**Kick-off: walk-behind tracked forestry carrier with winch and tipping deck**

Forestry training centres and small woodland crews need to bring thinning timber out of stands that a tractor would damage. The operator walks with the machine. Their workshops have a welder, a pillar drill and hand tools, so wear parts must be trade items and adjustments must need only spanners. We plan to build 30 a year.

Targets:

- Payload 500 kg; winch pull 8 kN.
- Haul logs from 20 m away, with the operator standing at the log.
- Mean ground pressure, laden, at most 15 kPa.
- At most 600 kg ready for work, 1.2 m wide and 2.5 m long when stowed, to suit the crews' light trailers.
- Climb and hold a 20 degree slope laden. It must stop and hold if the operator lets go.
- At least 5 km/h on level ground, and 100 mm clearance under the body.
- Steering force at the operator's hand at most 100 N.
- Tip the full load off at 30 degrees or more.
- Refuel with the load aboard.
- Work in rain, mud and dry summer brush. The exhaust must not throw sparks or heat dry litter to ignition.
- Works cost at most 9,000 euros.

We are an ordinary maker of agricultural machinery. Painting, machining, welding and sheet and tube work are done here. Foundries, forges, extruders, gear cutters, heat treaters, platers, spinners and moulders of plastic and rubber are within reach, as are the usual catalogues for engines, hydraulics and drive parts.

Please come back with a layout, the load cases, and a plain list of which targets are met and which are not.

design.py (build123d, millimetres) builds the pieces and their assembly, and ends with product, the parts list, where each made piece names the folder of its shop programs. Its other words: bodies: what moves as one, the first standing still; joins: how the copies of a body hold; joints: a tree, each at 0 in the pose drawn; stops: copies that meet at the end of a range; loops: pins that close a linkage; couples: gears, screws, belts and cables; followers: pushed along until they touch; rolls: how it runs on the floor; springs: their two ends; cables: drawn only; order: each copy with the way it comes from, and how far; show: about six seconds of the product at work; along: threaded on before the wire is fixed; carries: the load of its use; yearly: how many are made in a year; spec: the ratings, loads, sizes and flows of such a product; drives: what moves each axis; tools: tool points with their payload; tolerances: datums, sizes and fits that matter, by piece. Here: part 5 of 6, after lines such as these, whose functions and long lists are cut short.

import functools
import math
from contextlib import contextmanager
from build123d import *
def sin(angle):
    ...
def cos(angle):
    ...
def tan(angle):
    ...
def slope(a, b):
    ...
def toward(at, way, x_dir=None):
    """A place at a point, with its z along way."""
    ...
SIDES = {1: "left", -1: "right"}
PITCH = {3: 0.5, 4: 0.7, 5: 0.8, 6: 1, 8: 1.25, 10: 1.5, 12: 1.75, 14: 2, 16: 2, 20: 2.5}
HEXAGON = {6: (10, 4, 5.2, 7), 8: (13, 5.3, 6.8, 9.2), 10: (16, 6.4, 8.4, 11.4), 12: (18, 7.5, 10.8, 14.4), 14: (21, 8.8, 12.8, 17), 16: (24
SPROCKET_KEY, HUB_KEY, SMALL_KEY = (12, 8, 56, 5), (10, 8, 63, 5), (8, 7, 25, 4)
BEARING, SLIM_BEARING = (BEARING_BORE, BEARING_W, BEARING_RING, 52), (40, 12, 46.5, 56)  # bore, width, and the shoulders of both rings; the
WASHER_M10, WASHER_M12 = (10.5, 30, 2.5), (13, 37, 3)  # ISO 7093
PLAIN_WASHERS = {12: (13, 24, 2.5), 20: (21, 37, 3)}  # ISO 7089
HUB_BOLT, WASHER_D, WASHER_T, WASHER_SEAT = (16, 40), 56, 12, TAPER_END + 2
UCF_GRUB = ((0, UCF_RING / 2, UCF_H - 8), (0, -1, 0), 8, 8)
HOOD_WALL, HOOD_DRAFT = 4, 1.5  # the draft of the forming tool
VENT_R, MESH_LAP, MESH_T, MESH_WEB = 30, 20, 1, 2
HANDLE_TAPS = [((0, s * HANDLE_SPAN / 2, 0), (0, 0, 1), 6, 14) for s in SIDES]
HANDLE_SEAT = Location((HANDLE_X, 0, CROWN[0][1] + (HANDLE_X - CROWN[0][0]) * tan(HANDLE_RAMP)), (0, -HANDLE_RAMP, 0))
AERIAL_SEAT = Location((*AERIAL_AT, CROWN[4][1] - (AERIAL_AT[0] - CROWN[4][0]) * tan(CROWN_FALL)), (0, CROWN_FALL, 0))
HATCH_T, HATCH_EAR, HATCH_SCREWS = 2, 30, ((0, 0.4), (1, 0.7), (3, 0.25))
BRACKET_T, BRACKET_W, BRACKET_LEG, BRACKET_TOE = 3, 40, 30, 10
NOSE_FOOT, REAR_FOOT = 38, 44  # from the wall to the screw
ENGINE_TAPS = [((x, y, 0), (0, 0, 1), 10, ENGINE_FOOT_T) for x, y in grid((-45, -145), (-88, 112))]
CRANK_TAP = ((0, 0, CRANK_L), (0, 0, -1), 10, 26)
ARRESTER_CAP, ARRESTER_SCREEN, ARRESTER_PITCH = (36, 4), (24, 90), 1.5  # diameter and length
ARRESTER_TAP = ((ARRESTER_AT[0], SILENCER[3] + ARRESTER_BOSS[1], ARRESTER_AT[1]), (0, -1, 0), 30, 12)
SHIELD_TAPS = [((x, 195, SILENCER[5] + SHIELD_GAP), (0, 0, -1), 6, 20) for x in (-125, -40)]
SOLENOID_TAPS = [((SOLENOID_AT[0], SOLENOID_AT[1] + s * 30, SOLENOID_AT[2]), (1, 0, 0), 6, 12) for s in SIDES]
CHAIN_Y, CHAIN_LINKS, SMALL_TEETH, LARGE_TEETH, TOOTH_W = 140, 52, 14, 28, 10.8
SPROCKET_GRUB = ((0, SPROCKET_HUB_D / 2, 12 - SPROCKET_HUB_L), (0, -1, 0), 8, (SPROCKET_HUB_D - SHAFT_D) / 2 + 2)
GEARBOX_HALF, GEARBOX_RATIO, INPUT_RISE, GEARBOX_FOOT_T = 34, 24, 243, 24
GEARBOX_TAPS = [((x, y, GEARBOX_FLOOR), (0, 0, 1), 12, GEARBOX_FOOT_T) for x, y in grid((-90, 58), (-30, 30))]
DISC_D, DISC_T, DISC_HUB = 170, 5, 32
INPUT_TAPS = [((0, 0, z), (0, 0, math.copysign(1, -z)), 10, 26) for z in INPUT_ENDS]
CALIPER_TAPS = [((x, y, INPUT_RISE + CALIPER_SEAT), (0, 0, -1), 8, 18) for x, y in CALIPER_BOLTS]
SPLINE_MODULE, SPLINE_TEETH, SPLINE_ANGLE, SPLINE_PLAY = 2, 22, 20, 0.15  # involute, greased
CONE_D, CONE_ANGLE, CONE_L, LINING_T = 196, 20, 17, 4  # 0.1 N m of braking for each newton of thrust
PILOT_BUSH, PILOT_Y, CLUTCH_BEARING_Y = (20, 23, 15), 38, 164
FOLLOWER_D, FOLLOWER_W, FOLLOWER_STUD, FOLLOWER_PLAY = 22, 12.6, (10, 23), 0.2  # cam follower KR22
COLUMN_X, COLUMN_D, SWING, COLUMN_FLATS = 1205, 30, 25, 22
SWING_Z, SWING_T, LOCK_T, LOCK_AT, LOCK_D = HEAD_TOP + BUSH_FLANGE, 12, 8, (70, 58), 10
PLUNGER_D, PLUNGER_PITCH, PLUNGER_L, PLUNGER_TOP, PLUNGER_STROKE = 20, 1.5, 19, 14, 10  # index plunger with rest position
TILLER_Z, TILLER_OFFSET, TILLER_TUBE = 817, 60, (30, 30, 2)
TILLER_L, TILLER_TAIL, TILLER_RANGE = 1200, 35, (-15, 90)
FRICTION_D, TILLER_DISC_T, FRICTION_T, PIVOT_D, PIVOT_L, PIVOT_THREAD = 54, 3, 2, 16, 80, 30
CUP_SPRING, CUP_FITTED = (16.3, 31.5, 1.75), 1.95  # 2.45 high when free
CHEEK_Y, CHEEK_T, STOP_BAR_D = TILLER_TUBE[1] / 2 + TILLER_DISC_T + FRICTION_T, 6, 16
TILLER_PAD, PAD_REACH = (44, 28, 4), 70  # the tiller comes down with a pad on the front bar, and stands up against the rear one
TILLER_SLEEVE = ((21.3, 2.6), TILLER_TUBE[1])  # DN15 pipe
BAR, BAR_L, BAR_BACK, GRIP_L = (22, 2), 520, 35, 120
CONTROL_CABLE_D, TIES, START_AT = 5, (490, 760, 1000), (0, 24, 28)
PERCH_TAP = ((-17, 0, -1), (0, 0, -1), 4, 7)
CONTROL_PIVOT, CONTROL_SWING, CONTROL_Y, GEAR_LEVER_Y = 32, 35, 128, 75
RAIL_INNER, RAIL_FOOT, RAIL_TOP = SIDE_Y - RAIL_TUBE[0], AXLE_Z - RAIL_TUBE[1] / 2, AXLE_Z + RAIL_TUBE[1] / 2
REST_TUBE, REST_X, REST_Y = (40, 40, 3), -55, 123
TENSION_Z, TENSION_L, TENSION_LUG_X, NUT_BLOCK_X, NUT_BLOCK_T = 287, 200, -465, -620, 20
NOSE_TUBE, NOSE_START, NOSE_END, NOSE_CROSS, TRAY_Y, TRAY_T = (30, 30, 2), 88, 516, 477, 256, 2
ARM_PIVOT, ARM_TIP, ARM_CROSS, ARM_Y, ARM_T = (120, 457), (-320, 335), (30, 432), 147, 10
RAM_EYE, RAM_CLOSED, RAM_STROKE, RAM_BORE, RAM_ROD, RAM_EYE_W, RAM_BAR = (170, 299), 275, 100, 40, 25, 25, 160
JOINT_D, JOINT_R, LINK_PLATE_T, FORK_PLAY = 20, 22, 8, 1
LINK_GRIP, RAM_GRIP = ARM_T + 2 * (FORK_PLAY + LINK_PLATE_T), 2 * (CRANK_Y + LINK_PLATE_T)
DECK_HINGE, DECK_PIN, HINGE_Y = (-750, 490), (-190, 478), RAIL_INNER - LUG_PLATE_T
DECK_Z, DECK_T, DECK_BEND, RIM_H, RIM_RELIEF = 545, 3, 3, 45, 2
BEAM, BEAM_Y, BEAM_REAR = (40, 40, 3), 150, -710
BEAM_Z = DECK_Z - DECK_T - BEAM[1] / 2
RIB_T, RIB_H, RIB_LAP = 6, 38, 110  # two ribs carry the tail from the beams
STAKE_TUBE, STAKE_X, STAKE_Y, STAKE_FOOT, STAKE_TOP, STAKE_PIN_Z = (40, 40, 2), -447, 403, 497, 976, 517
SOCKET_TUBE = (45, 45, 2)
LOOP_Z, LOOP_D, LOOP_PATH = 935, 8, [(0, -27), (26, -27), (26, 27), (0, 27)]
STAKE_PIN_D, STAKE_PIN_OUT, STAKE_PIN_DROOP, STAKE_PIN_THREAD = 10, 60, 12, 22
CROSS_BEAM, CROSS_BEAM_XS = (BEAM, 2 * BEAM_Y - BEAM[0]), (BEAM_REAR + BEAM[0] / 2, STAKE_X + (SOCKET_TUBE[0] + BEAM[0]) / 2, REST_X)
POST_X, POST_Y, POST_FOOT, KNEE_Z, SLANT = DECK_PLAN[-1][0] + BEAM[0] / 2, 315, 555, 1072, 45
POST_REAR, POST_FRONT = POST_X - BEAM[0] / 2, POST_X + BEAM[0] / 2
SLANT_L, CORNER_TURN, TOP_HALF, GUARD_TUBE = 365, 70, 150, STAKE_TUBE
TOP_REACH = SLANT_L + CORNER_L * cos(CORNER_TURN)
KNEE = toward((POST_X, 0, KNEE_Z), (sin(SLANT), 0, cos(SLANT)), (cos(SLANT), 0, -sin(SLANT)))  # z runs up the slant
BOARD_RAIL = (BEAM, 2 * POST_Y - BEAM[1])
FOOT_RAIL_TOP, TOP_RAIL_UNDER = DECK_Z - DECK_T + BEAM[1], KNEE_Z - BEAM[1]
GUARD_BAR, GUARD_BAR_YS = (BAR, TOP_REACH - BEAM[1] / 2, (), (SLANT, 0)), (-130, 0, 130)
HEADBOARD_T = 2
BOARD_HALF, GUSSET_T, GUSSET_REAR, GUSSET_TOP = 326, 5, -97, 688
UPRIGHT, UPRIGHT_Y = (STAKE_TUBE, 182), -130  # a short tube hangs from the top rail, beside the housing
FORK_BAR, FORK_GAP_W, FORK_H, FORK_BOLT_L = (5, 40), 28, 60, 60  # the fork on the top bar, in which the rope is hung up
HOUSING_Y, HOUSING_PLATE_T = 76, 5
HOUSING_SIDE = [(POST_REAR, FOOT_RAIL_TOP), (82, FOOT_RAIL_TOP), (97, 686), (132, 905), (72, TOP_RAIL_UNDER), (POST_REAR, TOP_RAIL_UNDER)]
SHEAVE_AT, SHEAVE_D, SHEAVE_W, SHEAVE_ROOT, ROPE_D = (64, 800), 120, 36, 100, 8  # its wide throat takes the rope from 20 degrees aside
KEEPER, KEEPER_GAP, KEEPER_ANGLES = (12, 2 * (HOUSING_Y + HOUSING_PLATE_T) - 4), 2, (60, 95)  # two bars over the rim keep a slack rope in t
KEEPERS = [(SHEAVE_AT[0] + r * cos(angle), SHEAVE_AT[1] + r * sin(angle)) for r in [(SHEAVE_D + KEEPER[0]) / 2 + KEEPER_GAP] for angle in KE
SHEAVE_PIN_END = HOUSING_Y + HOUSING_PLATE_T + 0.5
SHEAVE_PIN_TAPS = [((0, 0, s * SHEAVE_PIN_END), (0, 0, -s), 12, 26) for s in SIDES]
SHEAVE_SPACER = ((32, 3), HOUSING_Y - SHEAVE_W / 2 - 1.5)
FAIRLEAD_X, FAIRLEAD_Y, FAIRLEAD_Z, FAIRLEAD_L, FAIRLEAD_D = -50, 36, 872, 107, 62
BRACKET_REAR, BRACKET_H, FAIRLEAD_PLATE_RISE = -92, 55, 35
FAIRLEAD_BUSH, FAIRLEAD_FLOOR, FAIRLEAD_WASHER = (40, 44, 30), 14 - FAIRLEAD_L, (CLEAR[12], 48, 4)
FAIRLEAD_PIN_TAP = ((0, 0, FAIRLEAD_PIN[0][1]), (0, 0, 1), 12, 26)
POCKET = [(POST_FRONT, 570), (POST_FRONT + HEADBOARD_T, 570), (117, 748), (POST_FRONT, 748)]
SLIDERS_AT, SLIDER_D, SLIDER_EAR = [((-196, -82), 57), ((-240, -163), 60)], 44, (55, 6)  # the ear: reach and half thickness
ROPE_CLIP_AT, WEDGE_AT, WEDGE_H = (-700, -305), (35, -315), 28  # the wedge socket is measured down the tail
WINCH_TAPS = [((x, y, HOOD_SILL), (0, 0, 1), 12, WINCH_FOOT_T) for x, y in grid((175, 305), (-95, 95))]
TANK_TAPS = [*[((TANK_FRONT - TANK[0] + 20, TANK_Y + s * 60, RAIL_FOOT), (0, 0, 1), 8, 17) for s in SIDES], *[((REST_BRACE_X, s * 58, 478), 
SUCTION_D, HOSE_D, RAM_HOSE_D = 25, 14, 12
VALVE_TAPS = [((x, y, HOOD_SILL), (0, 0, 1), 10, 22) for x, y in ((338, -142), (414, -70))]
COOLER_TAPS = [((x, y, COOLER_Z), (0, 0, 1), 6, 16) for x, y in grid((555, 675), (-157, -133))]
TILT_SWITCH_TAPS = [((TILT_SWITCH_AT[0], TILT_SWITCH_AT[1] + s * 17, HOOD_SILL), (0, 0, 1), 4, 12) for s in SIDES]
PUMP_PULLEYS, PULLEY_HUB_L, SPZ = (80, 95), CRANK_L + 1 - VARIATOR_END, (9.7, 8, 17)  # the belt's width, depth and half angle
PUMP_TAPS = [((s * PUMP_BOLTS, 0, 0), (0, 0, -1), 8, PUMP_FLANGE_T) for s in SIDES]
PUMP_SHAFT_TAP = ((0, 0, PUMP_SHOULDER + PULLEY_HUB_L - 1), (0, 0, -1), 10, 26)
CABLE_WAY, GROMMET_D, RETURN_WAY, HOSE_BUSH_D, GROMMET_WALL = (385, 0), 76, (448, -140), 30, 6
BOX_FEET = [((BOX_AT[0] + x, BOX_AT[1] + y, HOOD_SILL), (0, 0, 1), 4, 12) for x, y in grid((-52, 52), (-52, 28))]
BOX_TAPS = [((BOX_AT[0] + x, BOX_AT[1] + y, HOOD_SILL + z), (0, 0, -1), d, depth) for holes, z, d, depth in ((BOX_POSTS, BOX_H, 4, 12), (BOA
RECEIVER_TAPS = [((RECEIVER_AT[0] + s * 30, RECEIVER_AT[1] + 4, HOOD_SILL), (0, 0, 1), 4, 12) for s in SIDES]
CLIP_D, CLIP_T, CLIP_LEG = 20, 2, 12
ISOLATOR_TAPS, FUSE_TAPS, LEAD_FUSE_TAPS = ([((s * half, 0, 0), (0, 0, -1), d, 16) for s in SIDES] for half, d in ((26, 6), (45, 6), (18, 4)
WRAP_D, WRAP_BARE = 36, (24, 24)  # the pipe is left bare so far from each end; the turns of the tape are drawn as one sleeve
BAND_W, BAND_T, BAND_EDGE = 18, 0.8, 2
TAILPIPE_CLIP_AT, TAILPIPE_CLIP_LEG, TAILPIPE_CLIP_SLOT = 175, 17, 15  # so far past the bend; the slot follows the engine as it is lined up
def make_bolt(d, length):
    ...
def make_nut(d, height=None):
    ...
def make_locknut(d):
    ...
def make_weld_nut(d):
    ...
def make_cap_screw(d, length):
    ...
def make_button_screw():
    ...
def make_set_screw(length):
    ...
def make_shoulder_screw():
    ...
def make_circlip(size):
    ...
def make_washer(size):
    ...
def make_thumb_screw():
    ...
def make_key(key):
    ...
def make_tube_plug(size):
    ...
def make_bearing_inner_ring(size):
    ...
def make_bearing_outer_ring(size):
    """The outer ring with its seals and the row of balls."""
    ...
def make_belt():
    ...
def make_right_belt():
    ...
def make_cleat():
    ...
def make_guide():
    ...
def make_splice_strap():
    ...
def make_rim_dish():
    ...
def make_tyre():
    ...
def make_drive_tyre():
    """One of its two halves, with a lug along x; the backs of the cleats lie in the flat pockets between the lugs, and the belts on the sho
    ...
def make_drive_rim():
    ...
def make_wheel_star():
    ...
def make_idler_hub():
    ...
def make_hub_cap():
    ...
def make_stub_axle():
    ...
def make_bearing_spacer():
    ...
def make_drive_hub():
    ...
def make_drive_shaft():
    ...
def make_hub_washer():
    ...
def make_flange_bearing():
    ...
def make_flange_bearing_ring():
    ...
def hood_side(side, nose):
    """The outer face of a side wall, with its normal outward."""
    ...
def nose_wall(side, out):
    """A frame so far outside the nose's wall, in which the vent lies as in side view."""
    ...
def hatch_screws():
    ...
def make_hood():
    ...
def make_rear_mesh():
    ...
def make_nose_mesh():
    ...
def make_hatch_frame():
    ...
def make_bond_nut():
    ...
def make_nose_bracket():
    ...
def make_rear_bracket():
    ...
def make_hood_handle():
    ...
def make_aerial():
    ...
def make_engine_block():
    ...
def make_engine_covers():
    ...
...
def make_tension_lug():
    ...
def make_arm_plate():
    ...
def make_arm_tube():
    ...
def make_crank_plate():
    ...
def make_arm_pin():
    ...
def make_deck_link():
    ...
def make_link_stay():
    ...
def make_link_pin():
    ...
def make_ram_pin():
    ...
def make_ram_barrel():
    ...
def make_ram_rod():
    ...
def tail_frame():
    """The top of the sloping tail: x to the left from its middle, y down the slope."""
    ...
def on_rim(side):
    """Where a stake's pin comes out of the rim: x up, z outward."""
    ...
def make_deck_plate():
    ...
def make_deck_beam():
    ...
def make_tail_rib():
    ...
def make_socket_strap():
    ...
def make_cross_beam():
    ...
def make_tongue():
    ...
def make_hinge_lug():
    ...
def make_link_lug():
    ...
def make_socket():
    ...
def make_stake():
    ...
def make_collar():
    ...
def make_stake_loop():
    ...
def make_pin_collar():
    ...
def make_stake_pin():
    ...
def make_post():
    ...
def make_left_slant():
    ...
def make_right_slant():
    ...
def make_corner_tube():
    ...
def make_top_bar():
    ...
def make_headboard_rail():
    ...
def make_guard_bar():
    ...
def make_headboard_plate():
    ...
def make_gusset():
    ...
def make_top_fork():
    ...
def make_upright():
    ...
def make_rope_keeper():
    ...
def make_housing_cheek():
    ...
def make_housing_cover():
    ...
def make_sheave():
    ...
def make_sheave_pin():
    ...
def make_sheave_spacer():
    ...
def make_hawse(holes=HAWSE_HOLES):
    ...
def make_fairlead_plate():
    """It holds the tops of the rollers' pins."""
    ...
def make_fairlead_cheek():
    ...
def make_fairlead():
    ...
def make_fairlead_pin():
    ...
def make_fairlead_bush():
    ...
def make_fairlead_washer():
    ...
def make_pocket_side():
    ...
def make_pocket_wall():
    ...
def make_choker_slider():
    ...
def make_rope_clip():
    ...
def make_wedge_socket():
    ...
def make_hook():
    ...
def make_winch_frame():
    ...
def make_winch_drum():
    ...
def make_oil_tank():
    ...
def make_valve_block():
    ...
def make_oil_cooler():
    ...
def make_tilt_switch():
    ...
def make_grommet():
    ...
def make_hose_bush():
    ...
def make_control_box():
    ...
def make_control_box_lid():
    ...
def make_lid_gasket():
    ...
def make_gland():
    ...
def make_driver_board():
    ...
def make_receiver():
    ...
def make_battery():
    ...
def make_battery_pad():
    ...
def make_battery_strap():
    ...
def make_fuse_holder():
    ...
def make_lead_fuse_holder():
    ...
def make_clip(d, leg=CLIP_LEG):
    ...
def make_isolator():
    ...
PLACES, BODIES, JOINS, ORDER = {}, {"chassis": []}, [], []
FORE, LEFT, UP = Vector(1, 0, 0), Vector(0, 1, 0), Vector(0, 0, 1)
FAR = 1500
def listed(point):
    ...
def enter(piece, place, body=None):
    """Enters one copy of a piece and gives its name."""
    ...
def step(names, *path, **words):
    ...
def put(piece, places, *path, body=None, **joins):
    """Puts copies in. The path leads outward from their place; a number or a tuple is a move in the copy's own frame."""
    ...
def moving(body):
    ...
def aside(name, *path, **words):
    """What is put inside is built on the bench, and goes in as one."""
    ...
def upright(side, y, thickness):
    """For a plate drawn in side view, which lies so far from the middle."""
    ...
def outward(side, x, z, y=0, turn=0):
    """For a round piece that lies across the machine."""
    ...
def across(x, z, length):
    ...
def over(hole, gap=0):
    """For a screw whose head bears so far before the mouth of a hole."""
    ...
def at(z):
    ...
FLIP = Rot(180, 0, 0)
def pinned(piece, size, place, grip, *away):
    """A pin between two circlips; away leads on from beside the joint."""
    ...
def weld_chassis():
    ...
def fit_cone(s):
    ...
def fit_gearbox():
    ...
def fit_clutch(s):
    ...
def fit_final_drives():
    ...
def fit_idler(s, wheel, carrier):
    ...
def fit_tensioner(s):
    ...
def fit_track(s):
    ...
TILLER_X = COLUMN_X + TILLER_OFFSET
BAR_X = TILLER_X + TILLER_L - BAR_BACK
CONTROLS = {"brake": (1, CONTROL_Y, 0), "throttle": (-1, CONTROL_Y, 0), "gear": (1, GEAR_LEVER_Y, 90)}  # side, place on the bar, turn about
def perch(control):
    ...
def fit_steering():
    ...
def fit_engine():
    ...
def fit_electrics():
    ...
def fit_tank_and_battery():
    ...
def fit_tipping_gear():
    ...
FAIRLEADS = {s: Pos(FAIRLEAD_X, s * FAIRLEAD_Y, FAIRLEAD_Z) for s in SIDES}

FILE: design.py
def weld_deck():
    deck = put("Deck plate", Pos())
    beams = put("Deck beam", [toward((BEAM_REAR, s * BEAM_Y, BEAM_Z), FORE, LEFT) for s in SIDES], -UP * FAR, weld=deck)
    crosses = put("Cross beam", [across(x, BEAM_Z, CROSS_BEAM[1]) for x in CROSS_BEAM_XS], -UP * FAR, weld=deck + beams)
    put("Tongue", toward((REST_X + BEAM[0] / 2, 0, 0), FORE, LEFT), -UP * FAR, weld=crosses[-1:])
    for s, beam in zip(SIDES, beams):
        outrigger = put("Cross beam", outward(s, CROSS_BEAM_XS[1], BEAM_Z, BEAM_Y + BEAM[0] / 2), -UP * FAR, weld=[*deck, beam])
        put("Socket", Pos(STAKE_X, s * STAKE_Y, STAKE_FOOT), -FAR, weld=deck + outrigger)
        put("Tail rib", upright(s, BEAM_Y + BEAM[0] / 2, RIB_T), tail_frame().z_axis.direction * -FAR, weld=[*deck, beam])
        put("Socket strap", on_rim(s), FAR, weld=deck)
        put("Link lug", upright(s, ARM_Y, ARM_T), -UP * FAR, weld=[beam])
        put("Hinge lug", [upright(s, y, LINK_PLATE_T) for y in (HINGE_Y - FORK_PLAY - LINK_PLATE_T, RAIL_INNER + FORK_PLAY)], -UP * FAR, weld=crosses[:1])
    foot = put("Headboard rail", across(POST_X, FOOT_RAIL_TOP - BEAM[1] / 2, BOARD_RAIL[1]), UP * FAR, weld=beams)
    top = put("Headboard rail", across(POST_X, KNEE_Z - BEAM[1] / 2, BOARD_RAIL[1]), UP * FAR)
    posts = [put("Post", Pos(POST_X, s * POST_Y, POST_FOOT), LEFT * s * FAR, weld=foot + top)[0] for s in SIDES]
    board = put("Headboard plate", toward((POST_REAR - HEADBOARD_T, 0, 0), FORE, LEFT), UP * FAR, weld=deck + posts + top)
    corners = []
    for s, post in zip(SIDES, posts):
        put("Gusset", upright(s, BOARD_HALF, GUSSET_T), LEFT * s * FAR, weld=[*deck, post])
        slant = put(f"{SIDES[s].capitalize()} slant", KNEE * Pos(0, s * POST_Y), FAR, weld=[post])
        corners += put("Corner tube", KNEE * Rot(0, 0, 90 - 90 * s) * Pos(0, POST_Y, SLANT_L) * Rot(CORNER_TURN, 0, 0), KNEE.x_axis.direction * FAR, weld=slant)
    bars = put("Guard bar", [KNEE * Pos(0, y) for y in GUARD_BAR_YS], FAR, weld=top)
    put("Top bar", KNEE * Pos(0, TOP_HALF, TOP_REACH) * Rot(90, 0, 0), (0, FAR, 0), weld=corners + bars)
    put("Upright", Pos(POST_X, UPRIGHT_Y, TOP_RAIL_UNDER - UPRIGHT[1]), FORE * FAR, weld=board + top)
    cheeks = put("Housing cheek", [upright(s, HOUSING_Y, HOUSING_PLATE_T) for s in SIDES], FORE * FAR, weld=board + foot + top)
    put("Rope keeper", [across(*keeper, KEEPER[1]) for keeper in KEEPERS], KEEPER[1] + 5, FORE * FAR, weld=cheeks)
    put("Housing cover", leaning(*HOUSING_SIDE[3:5]) * FLIP, FAR, weld=cheeks)
    arms = put("Fairlead cheek", [upright(s, HOUSING_Y, HOUSING_PLATE_T) for s in SIDES], -FORE * FAR, weld=board)  # in line with the cheeks of the housing
    hawse = put("Hawse", Pos(), -FORE * FAR, weld=board + arms)
    pins = put("Fairlead pin", list(FAIRLEADS.values()), -FAIRLEAD_PLATE_RISE - 10, -FORE * FAR, weld=hawse)
    put("Fairlead plate", at(FAIRLEAD_Z + FAIRLEAD_PLATE_RISE), FAR, weld=hawse + arms + pins)
    side = put("Pocket side", upright(-1, BOARD_HALF, HEADBOARD_T), FORE * FAR, weld=posts[1:])
    put("Pocket wall", leaning(*POCKET[1:3]), FORE * FAR, weld=side + foot)


def leaning(a, b):
    """For a plate that runs from a to b in side view."""
    return Location((a[0], 0, a[1]), (0, -slope(a, b), 0))


SHEAVE = outward(1, *SHEAVE_AT)


def fit_deck():
    with moving("deck"), aside("deck", UP * FAR):
        weld_deck()
        for s, seat in FAIRLEADS.items():
            with moving(f"{SIDES[s]} fairlead"), aside(f"{SIDES[s]} fairlead", -UP * FAIRLEAD_L, -FORE * FAR):
                roller = put("Fairlead", seat)
                put("Fairlead bush", [seat * at(FAIRLEAD_FLOOR + FAIRLEAD_BUSH[2]) * FLIP, seat * at(-1 - FAIRLEAD_BUSH[2])], FAR, press=roller)
            put("Fairlead washer", seat * over(FAIRLEAD_PIN_TAP), 30, -FORE * FAR)
            put("Bolt M12x20", seat * over(FAIRLEAD_PIN_TAP, FAIRLEAD_WASHER[2]), 50, -FORE * FAR)
        put("Sheave", SHEAVE, FORE * 50 - UP * 30, FORE * FAR, body="sheave")
        put("Sheave spacer", [outward(s, *SHEAVE_AT, HOUSING_Y - SHEAVE_SPACER[1] - 0.7) for s in SIDES], FORE * FAR)
        put("Sheave pin", SHEAVE, 2 * SHEAVE_PIN_END + 5, FORE * FAR)
        put("Washer M12", [SHEAVE * over(hole) for hole in SHEAVE_PIN_TAPS], 10, FORE * FAR)
        put("Bolt M12x20", [SHEAVE * over(hole, WASHER_M12[2]) for hole in SHEAVE_PIN_TAPS], 30, FORE * FAR)
        fork = KNEE * toward((-BEAM[0] / 2, 0, TOP_REACH), UP, LEFT)
        put("Top fork", fork, (0, FAR, 0))
        put("Fork bolt", fork * toward((0, FORK_BAR[0], 0), LEFT, UP), FAR)
        put("Locknut M8", fork * toward((0, -BEAM[0], 0), -LEFT, UP), 100)
    for s, side in SIDES.items():
        pinned("Link pin", JOINT_D, outward(s, *DECK_HINGE, HINGE_Y - FORK_PLAY - LINK_PLATE_T), LINK_GRIP, -UP * 100, -FORE * FAR)
        inner = ARM_Y - FORK_PLAY - LINK_PLATE_T
        with moving(f"{side} deck link"):
            with aside(f"{side} deck link", -FORE * 90 - UP * 5, LEFT * s * FAR):
                links = put("Deck link", [upright(s, y, LINK_PLATE_T) * Location(ARM_TIP, slope(ARM_TIP, DECK_PIN)) for y in (inner, ARM_Y + ARM_T + FORK_PLAY)])
                put("Link stay", outward(s, *[(a + b) / 2 for a, b in zip(ARM_TIP, DECK_PIN)], inner + 2), FAR, weld=links)
            for joint in (ARM_TIP, DECK_PIN):
                pinned("Link pin", JOINT_D, outward(s, *joint, inner), LINK_GRIP, Vector(ARM_TIP[0] - 50 - joint[0], 0, 0), UP * (400 - joint[1]), LEFT * s * FAR)
        stake = Pos(STAKE_X, s * STAKE_Y, 0)
        with moving("deck"):
            with aside(f"{side} stake", UP * FAR):
                shaft = put("Stake", stake * at(STAKE_FOOT))
                put("Collar", stake * at(DECK_Z), -FAR, weld=shaft)
                put("Stake loop", stake * toward((-STAKE_TUBE[0] / 2, 0, LOOP_Z), LEFT, -FORE), -FORE * FAR, weld=shaft)
                put("Stake plug", stake * at(STAKE_TOP), FAR, press=shaft)
            handle = Vector(-cos(STAKE_PIN_DROOP), 0, -sin(STAKE_PIN_DROOP))
            with aside(f"{side} stake pin", LEFT * s * FAR):
                pin = put("Stake pin", stake * toward((0, 0, STAKE_PIN_Z), handle.cross(LEFT * s), handle))
                put("Pin collar", stake * outward(s, 0, STAKE_PIN_Z, SOCKET_TUBE[1] / 2), -FAR, weld=pin)
            put("Locknut M10", stake * outward(-s, 0, STAKE_PIN_Z, SOCKET_TUBE[1] / 2), 20, -UP * FAR)


ROPE_CLIP = Location((*ROPE_CLIP_AT, DECK_Z), (0, 0, 20))
WEDGE = tail_frame() * Pos(WEDGE_AT[1], WEDGE_AT[0]) * Rot(0, 0, 10)
CHOKER_ROLL = math.degrees(math.asin(SLIDER_D / 2 / math.hypot(*SLIDER_EAR))) - slope((0, 0), SLIDER_EAR)
CHOKERS = [toward((*spot, DECK_Z + SLIDER_D / 2), (cos(heading), sin(heading), 0), (sin(heading), -cos(heading), -tan(CHOKER_ROLL))) for spot, heading in SLIDERS_AT]


def lay_rope():
    with moving("deck"):
        put("Choker slider", CHOKERS, UP * FAR, rests=["Deck plate-1"])
        put("Rope clip", ROPE_CLIP, FAR, rests=["Deck plate-1"])
        step([enter("Wedge socket", WEDGE), enter("Hook", WEDGE * Pos(0, 112, 7.5) * Rot(0, 0, 65))], UP * FAR)
    JOINS.append(["Wedge socket-1", "Deck plate-1", "rests"])


def fit_hood():
    """Fuel, oil and starter grip lie behind the hatch; for the belts the deck is tipped and pinned, and the hood lifts off."""
    with aside("hood", UP * FAR):
        hood = put("Hood", Pos())
        for piece, on_nose, s in (("Rear mesh", False, 1), ("Rear mesh", False, -1), ("Nose mesh", True, -1)):
            wall = hood_side(s, on_nose).offset(-HOOD_WALL - (MESH_T if s < 0 else 0))
            seat = toward(wall.origin, wall.z_dir * -s, FORE - wall.z_dir * wall.z_dir.X)
            put(piece, seat, -LEFT * s * 90, -UP * FAR, glue=hood)  # on an elastic bead 1 mm thick, which is not drawn
        put("Bond nut", [nose_wall(1, -HOOD_WALL) * Pos(x, y) for x, y in hatch_screws()], 90, -UP * FAR, glue=hood)
        for k, (seat, foot) in enumerate(bracket_seats()):
            with aside(f"hood bracket {k + 1}", -seat.y_axis.direction * 5, -UP * FAR):
                bracket = put("Rear bracket" if foot == REAR_FOOT else "Nose bracket", seat, glue=hood)
                if foot == NOSE_FOOT:
                    put("Weld nut", seat * Pos(0, -foot, BRACKET_T), FAR, weld=bracket)
        put("Hood handle", HANDLE_SEAT, FAR)
        put("Screw M6x16", [HANDLE_SEAT * over(hole, HOOD_WALL) for hole in HANDLE_TAPS], 20, -UP * FAR)
        put("Aerial", AERIAL_SEAT, FAR)
        put("Locknut M10", AERIAL_SEAT * at(-HOOD_WALL) * FLIP, 20, -UP * FAR)
    for seat, foot in bracket_seats():
        if foot == NOSE_FOOT:
            put("Thumb screw", seat * Pos(0, -foot, -TRAY_T) * FLIP, 70, FORE * 60, seat.y_axis.direction * FAR)
        else:  # from above, just inside the open rear
            put("Thumb screw", seat * Pos(0, -foot, BRACKET_T), 30, -FORE * 150, UP * FAR)
    with aside("hatch", LEFT * FAR):
        frame = put("Hatch frame", nose_wall(1, HATCH_T))
        put("Nose mesh", nose_wall(1, HATCH_T + MESH_T), -FAR, glue=frame)
    put("Thumb screw", [nose_wall(1, HATCH_T) * Pos(x, y) * FLIP for x, y in hatch_screws()], FAR)


TILLER_END = toward((TILLER_X + TILLER_L, 0, TILLER_Z), FORE, LEFT)
START_BUTTON = TILLER_END * toward(START_AT, LEFT)


def fit_tiller():
    with moving("tiller"), aside("tiller", FORE * FAR):
        shaft = put("Tiller tube", toward((TILLER_X - TILLER_TAIL, 0, TILLER_Z), FORE, -UP))
        put("Tiller sleeve", across(TILLER_X, TILLER_Z, TILLER_SLEEVE[1]), FAR, weld=shaft)
        put("Tiller disc", [outward(s, TILLER_X, TILLER_Z, TILLER_TUBE[1] / 2) for s in SIDES], FAR, weld=shaft)
        put("Tiller pad", Pos(TILLER_X + PAD_REACH, 0, TILLER_Z - TILLER_TUBE[0] / 2) * FLIP, FAR, weld=shaft)
        bar = put("Handlebar", across(BAR_X, TILLER_Z, BAR_L), FAR, weld=shaft)
        for control in ("gear", "brake", "throttle"):
            clamp = enter(f"{control.capitalize()} perch", perch(control))
            step([clamp, enter(f"{control.capitalize()} lever", perch(control) * Pos(CONTROL_PIVOT, 0, -4), f"{control} lever")], LEFT * CONTROLS[control][0] * FAR)
            put("Screw M4x16", perch(control) * over(PERCH_TAP, 9), FAR)
            JOINS.append([clamp, *bar, "clamp"])
        put("Grip", [outward(s, BAR_X, TILLER_Z, BAR_L / 2) for s in SIDES], FAR, glue=bar)
        step([enter("Stop switch", TILLER_END), enter("Stop button", TILLER_END * at(52), "stop button"), enter("Start button", START_BUTTON, "start button")], FORE * FAR)
        JOINS.append(["Stop switch-1", *shaft, "press"])  # its ribbed spigot is drawn plain, as are those of the tube plugs
        ties = step([enter("Cable tie", toward((TILLER_X + x, 0, TILLER_Z), FORE, -UP)) for x in TIES], in_place="tied")
        JOINS.extend([tie, *shaft, "tie"] for tie in ties)
    with moving("column"):
        put("Friction washer", [outward(s, TILLER_X, TILLER_Z, CHEEK_Y - FRICTION_T) for s in SIDES], FORE * 60, UP * FAR)
        put("Pivot bolt", outward(1, TILLER_X, TILLER_Z, CHEEK_Y + CHEEK_T), FAR)
        for nested in (0, CUP_SPRING[2]):
            put("Disc spring", outward(-1, TILLER_X, TILLER_Z, CHEEK_Y + CHEEK_T + nested), FAR)
        put("Locknut M16", outward(-1, TILLER_X, TILLER_Z, CHEEK_Y + CHEEK_T + CUP_SPRING[2] + CUP_FITTED), FAR)
    plunger = Pos(COLUMN_X + LOCK_AT[0], LOCK_AT[1], SWING_Z + SWING_T)
    step([enter("Lock pin body", plunger, "column"), enter("Lock pin", plunger, "lock pin")], UP * FAR)


weld_chassis()
for hand in SIDES:
    fit_cone(hand)
fit_gearbox()
for hand in SIDES:
    fit_clutch(hand)
fit_final_drives()
fit_steering()
fit_engine()
fit_electrics()
for hand, word in SIDES.items():
    fit_tensioner(hand)
    fit_idler(hand, "middle", "chassis")
    fit_idler(hand, "rear", f"{word} slider")
fit_tipping_gear()
fit_tank_and_battery()
fit_hood()
fit_deck()
for hand in SIDES:
    fit_track(hand)
fit_tiller()
lay_rope()


def copies(piece, shape):
    return [place * shape for place in PLACES[piece]]


if __name__ == "__main__":
    assembly = Compound(children=[
        *copies("Rail", make_rail()),  # Rail
        *copies("Cross tube", make_cross_tube()),  # Cross tube
        *copies("Stub axle", make_stub_axle()),  # Stub axle
        *copies("Ram lug", make_ram_lug()),  # Ram lug
        *copies("Hinge bracket", make_hinge_bracket()),  # Hinge bracket
        *copies("Hinge brace", make_hinge_brace()),  # Hinge brace
        *copies("Rest brace", make_rest_brace()),  # Rest brace
        *copies("Tension lug", make_tension_lug()),  # Tension lug
        *copies("Rest post", make_rest_post()),  # Rest post
        *copies("Arm post", make_arm_post()),  # Arm post
        *copies("Floor", make_floor()),  # Floor
        *copies("Battery chock", make_battery_chock()),  # Battery chock
        *copies("Centre plate", make_centre_plate()),  # Centre plate
        *copies("Gearbox shelf", make_gearbox_shelf()),  # Gearbox shelf
        *copies("Cone web", make_cone_web()),  # Cone web
        *copies("Lever lug", make_lever_lug()),  # Lever lug
        *copies("Chain wall", make_chain_wall()),  # Chain wall
        *copies("Screw tab", make_screw_tab()),  # Screw tab
        *copies("Side plate", make_side_plate()),  # Side plate
        *copies("Bearing pad", make_bearing_pad()),  # Bearing pad
        *copies("Head plate", make_head_plate()),  # Head plate
        *copies("Engine plate", make_engine_plate()),  # Engine plate
        *copies("Stop lug", make_stop_lug()),  # Stop lug
        *copies("Head tube", make_head_tube()),  # Head tube
        *copies("Lock plate", make_lock_plate()),  # Lock plate
        *copies("Nose cross tube", make_nose_cross_tube()),  # Nose cross tube
        *copies("Nose rail", make_nose_rail()),  # Nose rail
        *copies("Tray strip", make_tray_strip()),  # Tray strip
        *copies("Winch shelf", make_winch_shelf()),  # Winch shelf
        *copies("Plug 30", make_tube_plug(NOSE_TUBE)),  # Plug 30
        *copies("Rest plug", make_tube_plug(REST_TUBE)),  # Rest plug
        *copies("Gearbox case", make_gearbox_case()),  # Gearbox case
        *copies("Gearbox shim", make_gearbox_shim()),  # Gearbox shim
        *copies("Pilot bush", make_pilot_bush()),  # Pilot bush
        *copies("Gearbox input", make_gearbox_input()),  # Gearbox input
        *copies("Gearbox output", make_gearbox_output()),  # Gearbox output
        *copies("Gearbox selector", make_gearbox_selector()),  # Gearbox selector
        *copies("Gearbox lay shaft", make_gearbox_lay_shaft()),  # Gearbox lay shaft
        *copies("Fixed claw", make_fixed_claw()),  # Fixed claw
        *copies("Set screw M8x20", make_set_screw(20)),  # Set screw M8x20
        *copies("Bolt M12x20", make_bolt(12, 20)),  # Bolt M12x20
        *copies("Sliding claw", make_sliding_claw()),  # Sliding claw
        *copies("Brake cone", make_brake_cone()),  # Brake cone
        *copies("Brake lining", make_brake_lining()),  # Brake lining
        *copies("Cone screw", make_bolt(6, 16)),  # Cone screw
        *copies("Chain roller", make_chain_roller()),  # Chain roller
        *copies("Roller sleeve", make_roller_sleeve()),  # Roller sleeve
        *copies("Bolt M12x80", make_bolt(12, 80)),  # Bolt M12x80
        *copies("Locknut M12", make_locknut(12)),  # Locknut M12
        *copies("Clutch spring", make_clutch_spring()),  # Clutch spring
        *copies("Small sprocket", make_small_sprocket()),  # Small sprocket
        *copies("Clutch shaft", make_clutch_shaft()),  # Clutch shaft
        *copies("Clutch spacer", make_clutch_spacer()),  # Clutch spacer
        *copies("Bearing housing", make_bearing_housing()),  # Bearing housing
        *copies("Bearing inner ring", make_bearing_inner_ring(BEARING)),  # Bearing inner ring
        *copies("Bearing outer ring", make_bearing_outer_ring(BEARING)),  # Bearing outer ring
        *copies("Slim bearing inner ring", make_bearing_inner_ring(SLIM_BEARING)),  # Slim bearing inner ring
        *copies("Slim bearing outer ring", make_bearing_outer_ring(SLIM_BEARING)),  # Slim bearing outer ring
        *copies("Screw M5x16", make_cap_screw(5, 16)),  # Screw M5x16
        *copies("Lever tube", make_lever_tube()),  # Lever tube
        *copies("Lever arm", make_lever_arm()),  # Lever arm
        *copies("Fork arm", make_fork_arm()),  # Fork arm
        *copies("Cam follower", make_cam_follower()),  # Cam follower
        *copies("Follower nut", make_nut(10)),  # Follower nut
        *copies("Rest screw", make_cap_screw(6, 20)),  # Rest screw
        *copies("Lever pin", make_lever_pin()),  # Lever pin
        *copies("Circlip 16", make_circlip(16)),  # Circlip 16
        *copies("Nut M6", make_nut(6)),  # Nut M6
        *copies("Return spring", make_return_spring()),  # Return spring
        *copies("Screw M6x20", make_cap_screw(6, 20)),  # Screw M6x20
        *copies("Screw M6x35", make_cap_screw(6, 35)),  # Screw M6x35
        *copies("Flange bearing", make_flange_bearing()),  # Flange bearing
        *copies("Flange bearing ring", make_flange_bearing_ring()),  # Flange bearing ring
        *copies("Bolt M14x55", make_bolt(14, 55)),  # Bolt M14x55
        *copies("Nut M14", make_nut(14)),  # Nut M14
        *copies("Large sprocket", make_large_sprocket()),  # Large sprocket
        *copies("Drive shaft", make_drive_shaft()),  # Drive shaft
        *copies("Key 12", make_key(SPROCKET_KEY)),  # Key 12
        *copies("Bolt M14x30", make_bolt(14, 30)),  # Bolt M14x30
        *copies("Set screw M8x6", make_set_screw(6)),  # Set screw M8x6
        *copies("Key 10", make_key(HUB_KEY)),  # Key 10
        *copies("Drive hub", make_drive_hub()),  # Drive hub
        *copies("Hub washer", make_hub_washer()),  # Hub washer
        *copies("Hub bolt, thread lock", make_bolt(*HUB_BOLT)),  # Hub bolt, thread lock
        *copies("Chain", make_chain()),  # Chain
        *copies("Head bush", make_head_bush()),  # Head bush
        *copies("Column", make_column()),  # Column
        *copies("Swing plate", make_swing_plate()),  # Swing plate
        *copies("Cheek", make_cheek()),  # Cheek
        *copies("Stop bar", make_stop_bar()),  # Stop bar
        *copies("Cross arm", make_cross_arm()),  # Cross arm
        *copies("Washer M10", make_washer(WASHER_M10)),  # Washer M10
        *copies("End washer", make_end_washer()),  # End washer
        *copies("End bolt, thread lock", make_bolt(10, 25)),  # End bolt, thread lock
        *copies("Push link", make_push_link()),  # Push link
        *copies("Link eye", make_link_eye()),  # Link eye
        *copies("Link rod", make_link_rod()),  # Link rod
        *copies("Link spring", make_link_spring()),  # Link spring
        *copies("Link sleeve", make_link_sleeve()),  # Link sleeve
        *copies("Spring pin", make_spring_pin_pin()),  # Spring pin
        *copies("Link bush", make_link_bush()),  # Link bush
        *copies("Washer M12", make_washer(WASHER_M12)),  # Washer M12
        *copies("Bolt M12x30", make_bolt(12, 30)),  # Bolt M12x30
        *copies("Shoulder screw", make_shoulder_screw()),  # Shoulder screw
        *copies("Stop screw", make_bolt(10, 40)),  # Stop screw
        *copies("Nut M10", make_nut(10)),  # Nut M10
        *copies("Key 8", make_key(SMALL_KEY)),  # Key 8
        *copies("Brake disc", make_brake_disc()),  # Brake disc
        *copies("Driven pulley", make_driven_pulley()),  # Driven pulley
        *copies("Brake caliper", make_brake_caliper()),  # Brake caliper
        *copies("Bolt M8x25", make_bolt(8, 25)),  # Bolt M8x25
        *copies("Engine block", make_engine_block()),  # Engine block
        *copies("Engine covers", make_engine_covers()),  # Engine covers
        *copies("Engine tank", make_engine_tank()),  # Engine tank
        *copies("Speed solenoid", make_speed_solenoid()),  # Speed solenoid
        *copies("Screw M6x12", make_cap_screw(6, 12)),  # Screw M6x12
        *copies("Bolt M6x12", make_bolt(6, 12)),  # Bolt M6x12
        *copies("Crankshaft", make_crankshaft()),  # Crankshaft
        *copies("Drive pulley", make_drive_pulley()),  # Drive pulley
        *copies("Bolt M10x25", make_bolt(10, 25)),  # Bolt M10x25
        *copies("Variator belt", make_variator_belt()),  # Variator belt
        *copies("Belt guard", make_belt_guard()),  # Belt guard
        *copies("Screw M6x16", make_cap_screw(6, 16)),  # Screw M6x16
        *copies("Chain cover", make_chain_cover()),  # Chain cover
        *copies("Heat shield", make_heat_shield()),  # Heat shield
        *copies("Spark arrester", make_spark_arrester()),  # Spark arrester
        *copies("Tailpipe", make_tailpipe()),  # Tailpipe
        *copies("Engine rib", make_engine_rib()),  # Engine rib
        *copies("Exhaust wrap", make_exhaust_wrap()),  # Exhaust wrap
        *copies("Exhaust sleeve", make_exhaust_sleeve()),  # Exhaust sleeve
        *copies("Exhaust clamp", make_exhaust_clamp()),  # Exhaust clamp
        *copies("Tailpipe clip", make_clip(WRAP_D, TAILPIPE_CLIP_LEG)),  # Tailpipe clip
        *copies("Pump plate", make_pump_plate()),  # Pump plate
        *copies("Pump bracket", make_pump_bracket()),  # Pump bracket
        *copies("Pump", make_pump()),  # Pump
        *copies("Pump shaft", make_pump_shaft()),  # Pump shaft
        *copies("Crank pulley", make_v_pulley(PUMP_PULLEYS[0])),  # Crank pulley
        *copies("Pump pulley", make_v_pulley(PUMP_PULLEYS[1])),  # Pump pulley
        *copies("Pump belt", make_pump_belt()),  # Pump belt
        *copies("Cable clip", make_clip(CLIP_D)),  # Cable clip
        *copies("Suction clip", make_clip(SUCTION_D)),  # Suction clip
        *copies("Hose clip", make_clip(HOSE_D)),  # Hose clip
        *copies("Hose post", make_hose_post()),  # Hose post
        *copies("Bolt M8x16", make_bolt(8, 16)),  # Bolt M8x16
        *copies("Belly pan", make_belly_pan()),  # Belly pan
        *copies("Winch frame", make_winch_frame()),  # Winch frame
        *copies("Winch drum", make_winch_drum()),  # Winch drum
        *copies("Oil tank", make_oil_tank()),  # Oil tank
        *copies("Valve block", make_valve_block()),  # Valve block
        *copies("Oil cooler", make_oil_cooler()),  # Oil cooler
        *copies("Tilt switch", make_tilt_switch()),  # Tilt switch
        *copies("Grommet", make_grommet()),  # Grommet
        *copies("Hose bush", make_hose_bush()),  # Hose bush
        *copies("Receiver", make_receiver()),  # Receiver
        *copies("Control box", make_control_box()),  # Control box
        *copies("Gland", make_gland()),  # Gland
        *copies("Driver board", make_driver_board()),  # Driver board
        *copies("Board screw", make_cap_screw(3, 8)),  # Board screw
        *copies("Lid gasket", make_lid_gasket()),  # Lid gasket
        *copies("Control box lid", make_control_box_lid()),  # Control box lid
        *copies("Lid screw", make_cap_screw(4, 25)),  # Lid screw
        *copies("Lead fuse holder", make_lead_fuse_holder()),  # Lead fuse holder
        *copies("Screw M4x16", make_cap_screw(4, 16)),  # Screw M4x16
        *copies("Isolator", make_isolator()),  # Isolator
        *copies("Battery", make_battery()),  # Battery
        *copies("Battery strap", make_battery_strap()),  # Battery strap
        *copies("Battery pad", make_battery_pad()),  # Battery pad
        *copies("Locknut M6", make_locknut(6)),  # Locknut M6
        *copies("Fuse holder", make_fuse_holder()),  # Fuse holder
        *copies("Earth stud", make_bolt(8, 25)),  # Earth stud
        *copies("Locknut M8", make_locknut(8)),  # Locknut M8
        *copies("Tension screw", make_bolt(16, TENSION_L)),  # Tension screw
        *copies("Nut M16", make_nut(16)),  # Nut M16

        *copies("Slider", make_slider()),  # Slider
        *copies("Slider shim", make_slider_shim()),  # Slider shim
        *copies("Clamp nut", make_weld_nut(12)),  # Clamp nut
        *copies("Nut M12", make_nut(12)),  # Nut M12
        *copies("Nut block", make_nut_block()),  # Nut block
        *copies("Jam nut", make_nut(16)),  # Jam nut
        *copies("Idler hub", make_idler_hub()),  # Idler hub
        *copies("Bearing spacer", make_bearing_spacer()),  # Bearing spacer
        *copies("Plain washer M12", make_washer(PLAIN_WASHERS[12])),  # Plain washer M12
        *copies("Plain washer M20", make_washer(PLAIN_WASHERS[20])),  # Plain washer M20
        *copies("Axle nut", make_locknut(20)),  # Axle nut
        *copies("Hub cap", make_hub_cap()),  # Hub cap
        *copies("Hub cap screw", make_button_screw()),  # Hub cap screw
        *copies("Ram barrel", make_ram_barrel()),  # Ram barrel
        *copies("Ram rod", make_ram_rod()),  # Ram rod
        *copies("Ram pin", make_ram_pin()),  # Ram pin
        *copies("Circlip 20", make_circlip(20)),  # Circlip 20
        *copies("Arm tube", make_arm_tube()),  # Arm tube
        *copies("Crank plate", make_crank_plate()),  # Crank plate
        *copies("Arm plate", make_arm_plate()),  # Arm plate
        *copies("Arm pin", make_arm_pin()),  # Arm pin
        *copies("Prop pin", make_prop_pin()),  # Prop pin
        *copies("Hood", make_hood()),  # Hood
        *copies("Rear mesh", make_rear_mesh()),  # Rear mesh
        *copies("Nose mesh", make_nose_mesh()),  # Nose mesh
        *copies("Hatch frame", make_hatch_frame()),  # Hatch frame
        *copies("Bond nut", make_bond_nut()),  # Bond nut
        *copies("Nose bracket", make_nose_bracket()),  # Nose bracket
        *copies("Weld nut", make_weld_nut(6)),  # Weld nut
        *copies("Rear bracket", make_rear_bracket()),  # Rear bracket
        *copies("Hood handle", make_hood_handle()),  # Hood handle
        *copies("Aerial", make_aerial()),  # Aerial
        *copies("Locknut M10", make_locknut(10)),  # Locknut M10
        *copies("Thumb screw", make_thumb_screw()),  # Thumb screw
        *copies("Deck plate", make_deck_plate()),  # Deck plate
        *copies("Deck beam", make_deck_beam()),  # Deck beam
        *copies("Tail rib", make_tail_rib()),  # Tail rib
        *copies("Socket strap", make_socket_strap()),  # Socket strap
        *copies("Cross beam", make_cross_beam()),  # Cross beam
        *copies("Tongue", make_tongue()),  # Tongue
        *copies("Socket", make_socket()),  # Socket
        *copies("Link lug", make_link_lug()),  # Link lug
        *copies("Hinge lug", make_hinge_lug()),  # Hinge lug
        *copies("Headboard rail", make_headboard_rail()),  # Headboard rail
        *copies("Post", make_post()),  # Post
        *copies("Headboard plate", make_headboard_plate()),  # Headboard plate
        *copies("Gusset", make_gusset()),  # Gusset
        *copies("Left slant", make_left_slant()),  # Left slant
        *copies("Corner tube", make_corner_tube()),  # Corner tube
        *copies("Right slant", make_right_slant()),  # Right slant
        *copies("Guard bar", make_guard_bar()),  # Guard bar
        *copies("Top bar", make_top_bar()),  # Top bar
        *copies("Top fork", make_top_fork()),  # Top fork
        *copies("Fork bolt", make_bolt(8, FORK_BOLT_L)),  # Fork bolt
        *copies("Upright", make_upright()),  # Upright
        *copies("Rope keeper", make_rope_keeper()),  # Rope keeper
        *copies("Hawse", make_hawse()),  # Hawse
        *copies("Housing cheek", make_housing_cheek()),  # Housing cheek
        *copies("Housing cover", make_housing_cover()),  # Housing cover
        *copies("Fairlead cheek", make_fairlead_cheek()),  # Fairlead cheek
        *copies("Fairlead plate", make_fairlead_plate()),  # Fairlead plate
        *copies("Pocket side", make_pocket_side()),  # Pocket side
        *copies("Pocket wall", make_pocket_wall()),  # Pocket wall
        *copies("Fairlead", make_fairlead()),  # Fairlead
        *copies("Fairlead pin", make_fairlead_pin()),  # Fairlead pin
        *copies("Fairlead bush", make_fairlead_bush()),  # Fairlead bush
        *copies("Fairlead washer", make_fairlead_washer()),  # Fairlead washer
        *copies("Sheave pin", make_sheave_pin()),  # Sheave pin
        *copies("Sheave", make_sheave()),  # Sheave
        *copies("Sheave spacer", make_sheave_spacer()),  # Sheave spacer
        *copies("Link pin", make_link_pin()),  # Link pin
        *copies("Deck link", make_deck_link()),  # Deck link
        *copies("Link stay", make_link_stay()),  # Link stay
        *copies("Stake", make_stake()),  # Stake
        *copies("Collar", make_collar()),  # Collar
        *copies("Stake loop", make_stake_loop()),  # Stake loop
        *copies("Stake plug", make_tube_plug(STAKE_TUBE)),  # Stake plug
        *copies("Stake pin", make_stake_pin()),  # Stake pin
        *copies("Pin collar", make_pin_collar()),  # Pin collar
        *copies("Rim dish", make_rim_dish()),  # Rim dish
        *copies("Tyre", make_tyre()),  # Tyre
        *copies("Drive tyre", make_drive_tyre()),  # Drive tyre
        *copies("Wheel star", make_wheel_star()),  # Wheel star
        *copies("Drive rim", make_drive_rim()),  # Drive rim
        *copies("Belt", make_belt()),  # Belt
        *copies("Right belt", make_right_belt()),  # Right belt
        *copies("Splice strap", make_splice_strap()),  # Splice strap
        *copies("Splice bolt", make_bolt(8, 40)),  # Splice bolt
        *copies("Cleat bolt", make_bolt(8, 30)),  # Cleat bolt
        *copies("Cleat nut", make_locknut(8)),  # Cleat nut
        *copies("Cleat", make_cleat()),  # Cleat
        *copies("Guide", make_guide()),  # Guide
        *copies("Wheel bolt", make_bolt(12, 25)),  # Wheel bolt
        *copies("Tiller tube", make_tiller_tube()),  # Tiller tube
        *copies("Tiller sleeve", make_tiller_sleeve()),  # Tiller sleeve
        *copies("Tiller disc", make_tiller_disc()),  # Tiller disc
        *copies("Tiller pad", make_tiller_pad()),  # Tiller pad
        *copies("Handlebar", make_handlebar()),  # Handlebar
        *copies("Gear perch", make_control_perch()),  # Gear perch
        *copies("Gear lever", make_control_lever(45)),  # Gear lever
        *copies("Brake perch", make_control_perch()),  # Brake perch
        *copies("Brake lever", make_control_lever(105)),  # Brake lever
        *copies("Throttle perch", make_control_perch()),  # Throttle perch
        *copies("Throttle lever", make_control_lever(90)),  # Throttle lever
        *copies("Grip", make_grip()),  # Grip
        *copies("Stop switch", make_stop_switch()),  # Stop switch
        *copies("Stop button", make_stop_button()),  # Stop button
        *copies("Start button", make_start_button()),  # Start button
        *copies("Cable tie", make_cable_tie()),  # Cable tie
        *copies("Friction washer", make_friction_washer()),  # Friction washer
        *copies("Pivot bolt", make_pivot_bolt()),  # Pivot bolt
        *copies("Disc spring", make_disc_spring()),  # Disc spring
        *copies("Locknut M16", make_locknut(16)),  # Locknut M16
        *copies("Lock pin", make_lock_pin()),  # Lock pin
        *copies("Lock pin body", make_lock_pin_body()),  # Lock pin body
        *copies("Choker slider", make_choker_slider()),  # Choker slider
        *copies("Rope clip", make_rope_clip()),  # Rope clip
        *copies("Wedge socket", make_wedge_socket()),  # Wedge socket
        *copies("Hook", make_hook()),  # Hook
    ])


# ---------------------------------------------------------------- Product
S355, S235, C45, ALLOY = "structural steel S355", "mild steel S235", "steel C45", "alloy steel 42CrMo4"
LIGHT_BAR, LIGHT_SHEET = "aluminium 6061-T6", "aluminium 5052-H32"
BLACK, RED, YELLOW, GREEN, ZINC = "#161616 paint", "#d81e1e paint", "#f0a818 paint", "#1d5443 plastic", "zinc steel"


def made(material, finish, *names):
    return {name: {"folder": name.lower().replace(" ", "_"), "material": material, "finish": finish} for name in names}


def threaded(found, male=False, pitch=None):
    return [{"male": male, "d": d, "pitch": pitch or PITCH[d], "from": listed(mouth), "to": listed(Vector(mouth) + Vector(way) * depth)} for mouth, way, d, depth in found]


def bought(what, material, finish, grams, holes=(), shanks=(), **words):
    threads = threaded(holes) + threaded(shanks, True)
    return {"bought": what, "material": material, "finish": finish, "grams": grams, **({"threads": threads} if threads else {}), **words}


def catalogue(what, finish=ZINC):
    return {"bought": what, "finish": finish}


ENGINE_UNIT = "four-stroke petrol motor 270 cc, 6.3 kW at 3600 rpm, 19 N m, shaft 25 mm, 12 V and recoil starter, automatic choke, 10 A charging coil, oil switch, silencer with downward outlet"
GEARBOX_UNIT = f"reversing gearbox {GEARBOX_RATIO}:1, forward, neutral and reverse, 1400 N m, in oil, with neutral switch and a stub for a brake on its pinion shaft"
BEARING_UNIT, SLIM_UNIT, FLANGE_UNIT = "ball bearing 6206-2RS C3, 30 x 62 x 16", "ball bearing 6908-2RS C3, 40 x 62 x 12", "flange bearing unit UCF208, 40 mm"
WINCH_UNIT = "winch 8 kN with hydraulic motor 80 cc, gears 5.2:1, spring-applied brake, free-spool clutch, level wind, pressure roller, overload switch that opens above 8 kN of rope pull on any layer, and 25 m of 8 mm rope"
PUMP_UNIT = f"hydraulic gear pump 4 cc, {RAM_BAR} bar, 12 l/min at 3000 rpm, with front bearing for a belt pulley"
RAM_UNIT = "hydraulic cylinder 40/25 x 100, eye ends for 20 mm pins, 180 bar, with load-holding valve on the barrel"
STOP_UNIT, HOOK_UNIT = "emergency stop bump button, 60 mm head, latching, 1 NO + 1 NC, and start button, in a case for 30 mm tube", "wedge socket with choker hook for 8 mm rope"
PLUNGER_UNIT = f"index plunger M{PLUNGER_D} x {PLUNGER_PITCH}, pin {LOCK_D}, travel {PLUNGER_STROKE}, sprung, with rest position"
BOX_UNIT = "junction box 120 x 120 x 60, IP65, with brass inserts"
CONTROL_UNITS = {"Brake": "hold-to-run brake release lever for 22 mm bar, sprung, with cable", "Throttle": "throttle lever for 22 mm bar, sprung, with cable", "Gear": "three-position shift lever for 22 mm bar, with detent and push-pull cable"}

PIECES = {
    **made(S355, BLACK, "Rail", "Cross tube", "Stub axle", "Ram lug", "Hinge bracket", "Tension lug", "Rest post", "Arm post", "Centre plate", "Gearbox shelf", "Cone web",
           "Chain wall", "Lever lug", "Side plate", "Bearing pad", "Screw tab", "Head plate", "Engine plate", "Stop lug", "Head tube", "Lock plate", "Nose cross tube", "Nose rail",
           "Winch shelf", "Battery chock", "Slider", "Nut block", "Hinge brace", "Rest brace", "Pump plate", "Pump bracket", "Hose post"),
    **made(S235, BLACK, "Floor", "Tray strip", "Chain cover", "Battery strap", "Slider shim"),
    **made(S355, BLACK, "Cleat", "Guide", "Wheel star", "Drive rim"),
    **made(LIGHT_SHEET, BLACK, "Belly pan", "Belt guard"),
    **made(LIGHT_BAR, BLACK, "Idler hub", "Hub cap", "Bearing housing"),
    **made(LIGHT_BAR, "aluminium", "Bearing spacer"),
    **made(S355, RED, "Arm tube", "Crank plate", "Arm plate", "Deck link", "Link stay", "Deck beam", "Cross beam", "Socket", "Link lug", "Hinge lug", "Headboard rail", "Post", "Gusset",
           "Left slant", "Right slant", "Corner tube", "Guard bar", "Top bar", "Housing cheek", "Hawse", "Fairlead plate", "Fairlead cheek", "Fairlead pin", "Stake", "Collar",
           "Tail rib", "Socket strap", "Tongue", "Upright", "Rope keeper"),
    **made(S235, RED, "Deck plate", "Headboard plate", "Housing cover", "Pocket side", "Pocket wall", "Stake loop", "Stake pin", "Pin collar", "Top fork"),
    **made(S355, ZINC, "Lever tube", "Lever arm", "Fork arm", "Column", "Swing plate", "Cheek", "Stop bar", "Cross arm", "Push link", "Tiller tube", "Tiller sleeve", "Tiller disc",
           "Tiller pad", "Handlebar", "Sheave spacer", "Clutch spacer", "Roller sleeve", "Brake cone", "Link eye", "Link rod", "Link sleeve"),
    **made(S235, ZINC, "Nose bracket", "Rear bracket", "Gearbox shim"),
    **made(C45, BLACK, "Drive hub"),
    **made(C45, ZINC, "Hub washer", "End washer", "Lever pin", "Link pin", "Ram pin", "Arm pin", "Sheave pin", "Link bush", "Fairlead", "Fairlead washer"),
    **made(ALLOY, "blackened steel", "Drive shaft", "Clutch shaft"),
    **made("case-hardening steel 16MnCr5", "blackened steel", "Fixed claw", "Sliding claw"),
    **made("acetal (POM)", "black plastic", "Head bush", "Chain roller"),
    **made("spring steel", "blackened steel", "Clutch spring"),
    **made("steel DC01", YELLOW, "Rim dish"),
    **made("steel DC01", "#14302a paint", "Rear mesh", "Nose mesh", "Hatch frame"),
    **made("stainless steel 304", "steel", "Heat shield"),
    **made("rubber", "black rubber", "Belt", "Right belt", "Splice strap", "Battery pad"),
    **made("rubber NR", "black rubber", "Drive tyre"),
    **made("ASA", GREEN, "Hood"),
    **made("FR4", "green plastic", "Driver board"),
    **made("stainless steel 304", "steel", "Tailpipe", "Exhaust sleeve"),
    **made(S355, BLACK, "Engine rib"),
    # the bought units have the envelope and mounting of their class, not of one maker, and their insides are left solid
    "Engine block": bought(ENGINE_UNIT, "aluminium", "aluminium", 20500, ENGINE_TAPS + SHIELD_TAPS),
    "Engine covers": bought(ENGINE_UNIT, "steel", BLACK, 3200, SOLENOID_TAPS),
    "Speed solenoid": bought("throttle solenoid 12 V 1.2 A, continuous duty, 25 N, stroke 25, sealed, with pull cable", "steel", ZINC, 400),
    "Spark arrester": bought(f"spark arrester for the engine's silencer, stainless screen with 0.5 mm openings on a plug M{ARRESTER_TAP[2]} x {ARRESTER_PITCH}", "stainless steel", "blackened steel", 95,
                             threads=threaded([((0, 0, 0), -UP, *ARRESTER_TAP[2:])], True, ARRESTER_PITCH)),
    "Exhaust wrap": bought("exhaust wrap, black basalt tape 50 x 2 for 750 C, half lapped, its ends tied with stainless wire", "glass fibre", "black fabric", 85),
    "Exhaust clamp": bought(f"hinge-bolt band clamp 26 to 28 mm, band {BAND_W} x {BAND_T}, all stainless", "stainless steel", "steel", 40),
    "Tailpipe clip": bought(f"unlined stainless P-clip DIN 3016, {WRAP_D} mm, for an M8 screw", "stainless steel", "blackened steel", 33),
    "Engine tank": bought(ENGINE_UNIT, "steel", BLACK, 2000),
    "Crankshaft": bought(ENGINE_UNIT, "steel", "steel", 780, [CRANK_TAP]),
    "Drive pulley": bought("variator drive pulley with centrifugal weights, 150 mm, bore 25", "aluminium", "aluminium", 2900),
    "Driven pulley": bought("variator driven pulley with spring and cam, 220 mm, bore 25", "steel", ZINC, 3400),
    "Variator belt": bought("variator V-belt 30 x 14, 900 mm pitch length", "rubber", "black rubber", 420),
    "Gearbox case": bought(GEARBOX_UNIT, "aluminium", "grey paint", 11000, GEARBOX_TAPS + CALIPER_TAPS),
    "Gearbox input": bought(GEARBOX_UNIT, "steel", "steel", 4500, INPUT_TAPS),
    "Gearbox lay shaft": bought(GEARBOX_UNIT, "steel", "steel", 3200),
    "Gearbox output": bought(GEARBOX_UNIT, "steel", "steel", 3800),
    "Gearbox selector": bought(GEARBOX_UNIT, "steel", ZINC, 130),
    "Brake disc": bought(f"brake disc {DISC_D} x {DISC_T} with keyed hub, bore 25", "steel", "steel", 1100),
    "Brake caliper": bought(f"disc brake caliper, spring applied, cable released, 70 N m on a {DISC_D} disc", "aluminium", BLACK, 1100),
    "Brake lining": bought(f"woven brake lining {LINING_T} mm, friction 0.35, cut from the roll", "phenolic laminate", "brown plastic", 65),
    "Pilot bush": bought("wrapped composite bush {} x {} x {}, bronze and PTFE lined".format(*PILOT_BUSH), "steel", "bronze", 11),
    "Cam follower": bought("cam follower KR22-PP, sealed needle bearing, stud M10 x 1", "steel", "steel", 45, threads=threaded([((0, 0, -FOLLOWER_STUD[1]), UP, 10, 12)], True, 1)),
    "Follower nut": bought("hexagon nut ISO 8673 M10 x 1", "steel", ZINC, 10, threads=threaded([((0, 0, 0), UP, 10, HEXAGON[10][2])], pitch=1)),
    "Lock pin body": bought(PLUNGER_UNIT, "steel", "blackened steel", 65, threads=threaded([((0, 0, 0), -UP, PLUNGER_D, PLUNGER_L)], True, PLUNGER_PITCH)),
    "Lock pin": bought(PLUNGER_UNIT, "steel", "blackened steel", 45),
    "Chain": bought(f"roller chain 12B-2, {CHAIN_LINKS} links, with connecting link", "steel", "blackened steel", 2500),
    "Small sprocket": bought(f"duplex sprocket 12B-2, {SMALL_TEETH} teeth, splined bore module {SPLINE_MODULE} x {SPLINE_TEETH}", "steel", "blackened steel", 700),
    "Large sprocket": bought(f"duplex sprocket 12B-2, {LARGE_TEETH} teeth, bore 40 with two keyways", "steel", "blackened steel", 5400, [SPROCKET_GRUB[:3] + (20,)]),
    "Bearing inner ring": bought(BEARING_UNIT, "steel", "steel", 70),
    "Bearing outer ring": bought(BEARING_UNIT, "steel", "steel", 130),
    "Slim bearing inner ring": bought(SLIM_UNIT, "steel", "steel", 40),
    "Slim bearing outer ring": bought(SLIM_UNIT, "steel", "steel", 72),
    "Flange bearing": bought(FLANGE_UNIT, "cast iron", BLACK, 1620),
    "Flange bearing ring": bought(FLANGE_UNIT, "steel", "steel", 280, [UCF_GRUB[:3] + (6,)]),
    "Tyre": bought("tyre 430 x 120 with raised centre rib, for a 10 inch split rim, foam filled", "rubber", "black rubber", 5200),  # drawn as fitted: the dishes stretch its bore by 3 mm
    "Ram barrel": bought(RAM_UNIT, "steel", BLACK, 2500),
    "Ram rod": bought(RAM_UNIT, "steel, hard chromed", "chrome", 1279),
    "Oil tank": bought("hydraulic tank 12 l with baffle, suction strainer, return filter, filler and breather, filled with 11 l of HLP 46", "aluminium", BLACK, 12100, TANK_TAPS),
    "Valve block": bought(f"valve block with relief valve {RAM_BAR} bar, flow control 1.6 l/min and two open-centre solenoid valves 12 V with hand override", "aluminium", BLACK, 4000, VALVE_TAPS),
    "Oil cooler": bought("oil cooler 28 W/K at 12 l/min, with bypass valve, guarded fan 12 V 18 W and thermostat 45 C", "aluminium", BLACK, 1600, COOLER_TAPS),
    "Tilt switch": bought("tilt switch 12 V 3 A, damped, opens at 25 degrees in any direction, IP67", "PA6", "black plastic", 70, TILT_SWITCH_TAPS),
    "Pump": bought(PUMP_UNIT, "aluminium", "aluminium", 1700, PUMP_TAPS),
    "Pump shaft": bought(PUMP_UNIT, "steel", "steel", 400, [PUMP_SHAFT_TAP]),
    **{name: bought(f"V-belt pulley SPZ {d}, one groove, bore 25 with keyway", "aluminium", "aluminium", grams) for name, d, grams in zip(("Crank pulley", "Pump pulley"), PUMP_PULLEYS, (230, 320))},
    "Pump belt": bought("V-belt XPZ 662", "rubber", "black rubber", 45),
    "Winch frame": bought(WINCH_UNIT, "steel", BLACK, 14400, WINCH_TAPS),
    "Winch drum": bought(WINCH_UNIT, "steel", "blackened steel", 9400),
    "Sheave": bought("rope sheave 120 mm with a wide throat, for 8 mm rope, with bronze bush for a 25 mm pin", "steel", ZINC, 1200),
    "Choker slider": bought("choker slider for 8 mm rope and 7 mm chain", "steel", "#1c3aa0 paint", 520),
    "Rope clip": bought("wire rope clip 8 mm", "steel", ZINC, 70),
    "Wedge socket": bought(HOOK_UNIT, "steel", ZINC, 520),
    "Hook": bought(HOOK_UNIT, "steel", RED, 330),
    "Battery": bought("lead battery 12 V 18 Ah, AGM", "PP", "black plastic", 5500),
    "Fuse holder": bought("fuse holder with 125 A bolt-down fuse, 32 V", "PA6", "black plastic", 120, FUSE_TAPS),
    "Lead fuse holder": bought("sealed fuse holder with 10 A blade fuse, 32 V", "PA6", "black plastic", 30, LEAD_FUSE_TAPS),
    "Isolator": bought("battery isolator switch 12 V 250 A, with key", "PA6", "black plastic", 160, ISOLATOR_TAPS),
    "Receiver": bought("radio receiver 12 V, 4 hold-to-run channels, a latching relay for engine speed and a stop relay, IP65, with aerial socket; sold as a set with its paired hand transmitter, 433 MHz, with stop button", "PC", "black plastic", 350, RECEIVER_TAPS),
    "Aerial": bought("whip aerial 433 MHz on an M10 stud, with lead", "stainless steel", "steel", 45, shanks=[((0, 0, 0), (0, 0, -1), 10, 18)]),
    "Control box": bought(BOX_UNIT, "PC", "grey plastic", 150, BOX_FEET + BOX_TAPS),
    "Control box lid": bought("lid for junction box 120 x 120", "PC", "grey plastic", 75),
    "Lid gasket": bought("flat gasket for junction box 120 x 120, EPDM 2 mm", "rubber", "black rubber", 4),
    "Gland": catalogue("GLAND M16", "black plastic"),
    "Grommet": bought(f"rubber grommet for a {GROMMET_D} mm hole in 6 mm plate", "rubber", "black rubber", 30),
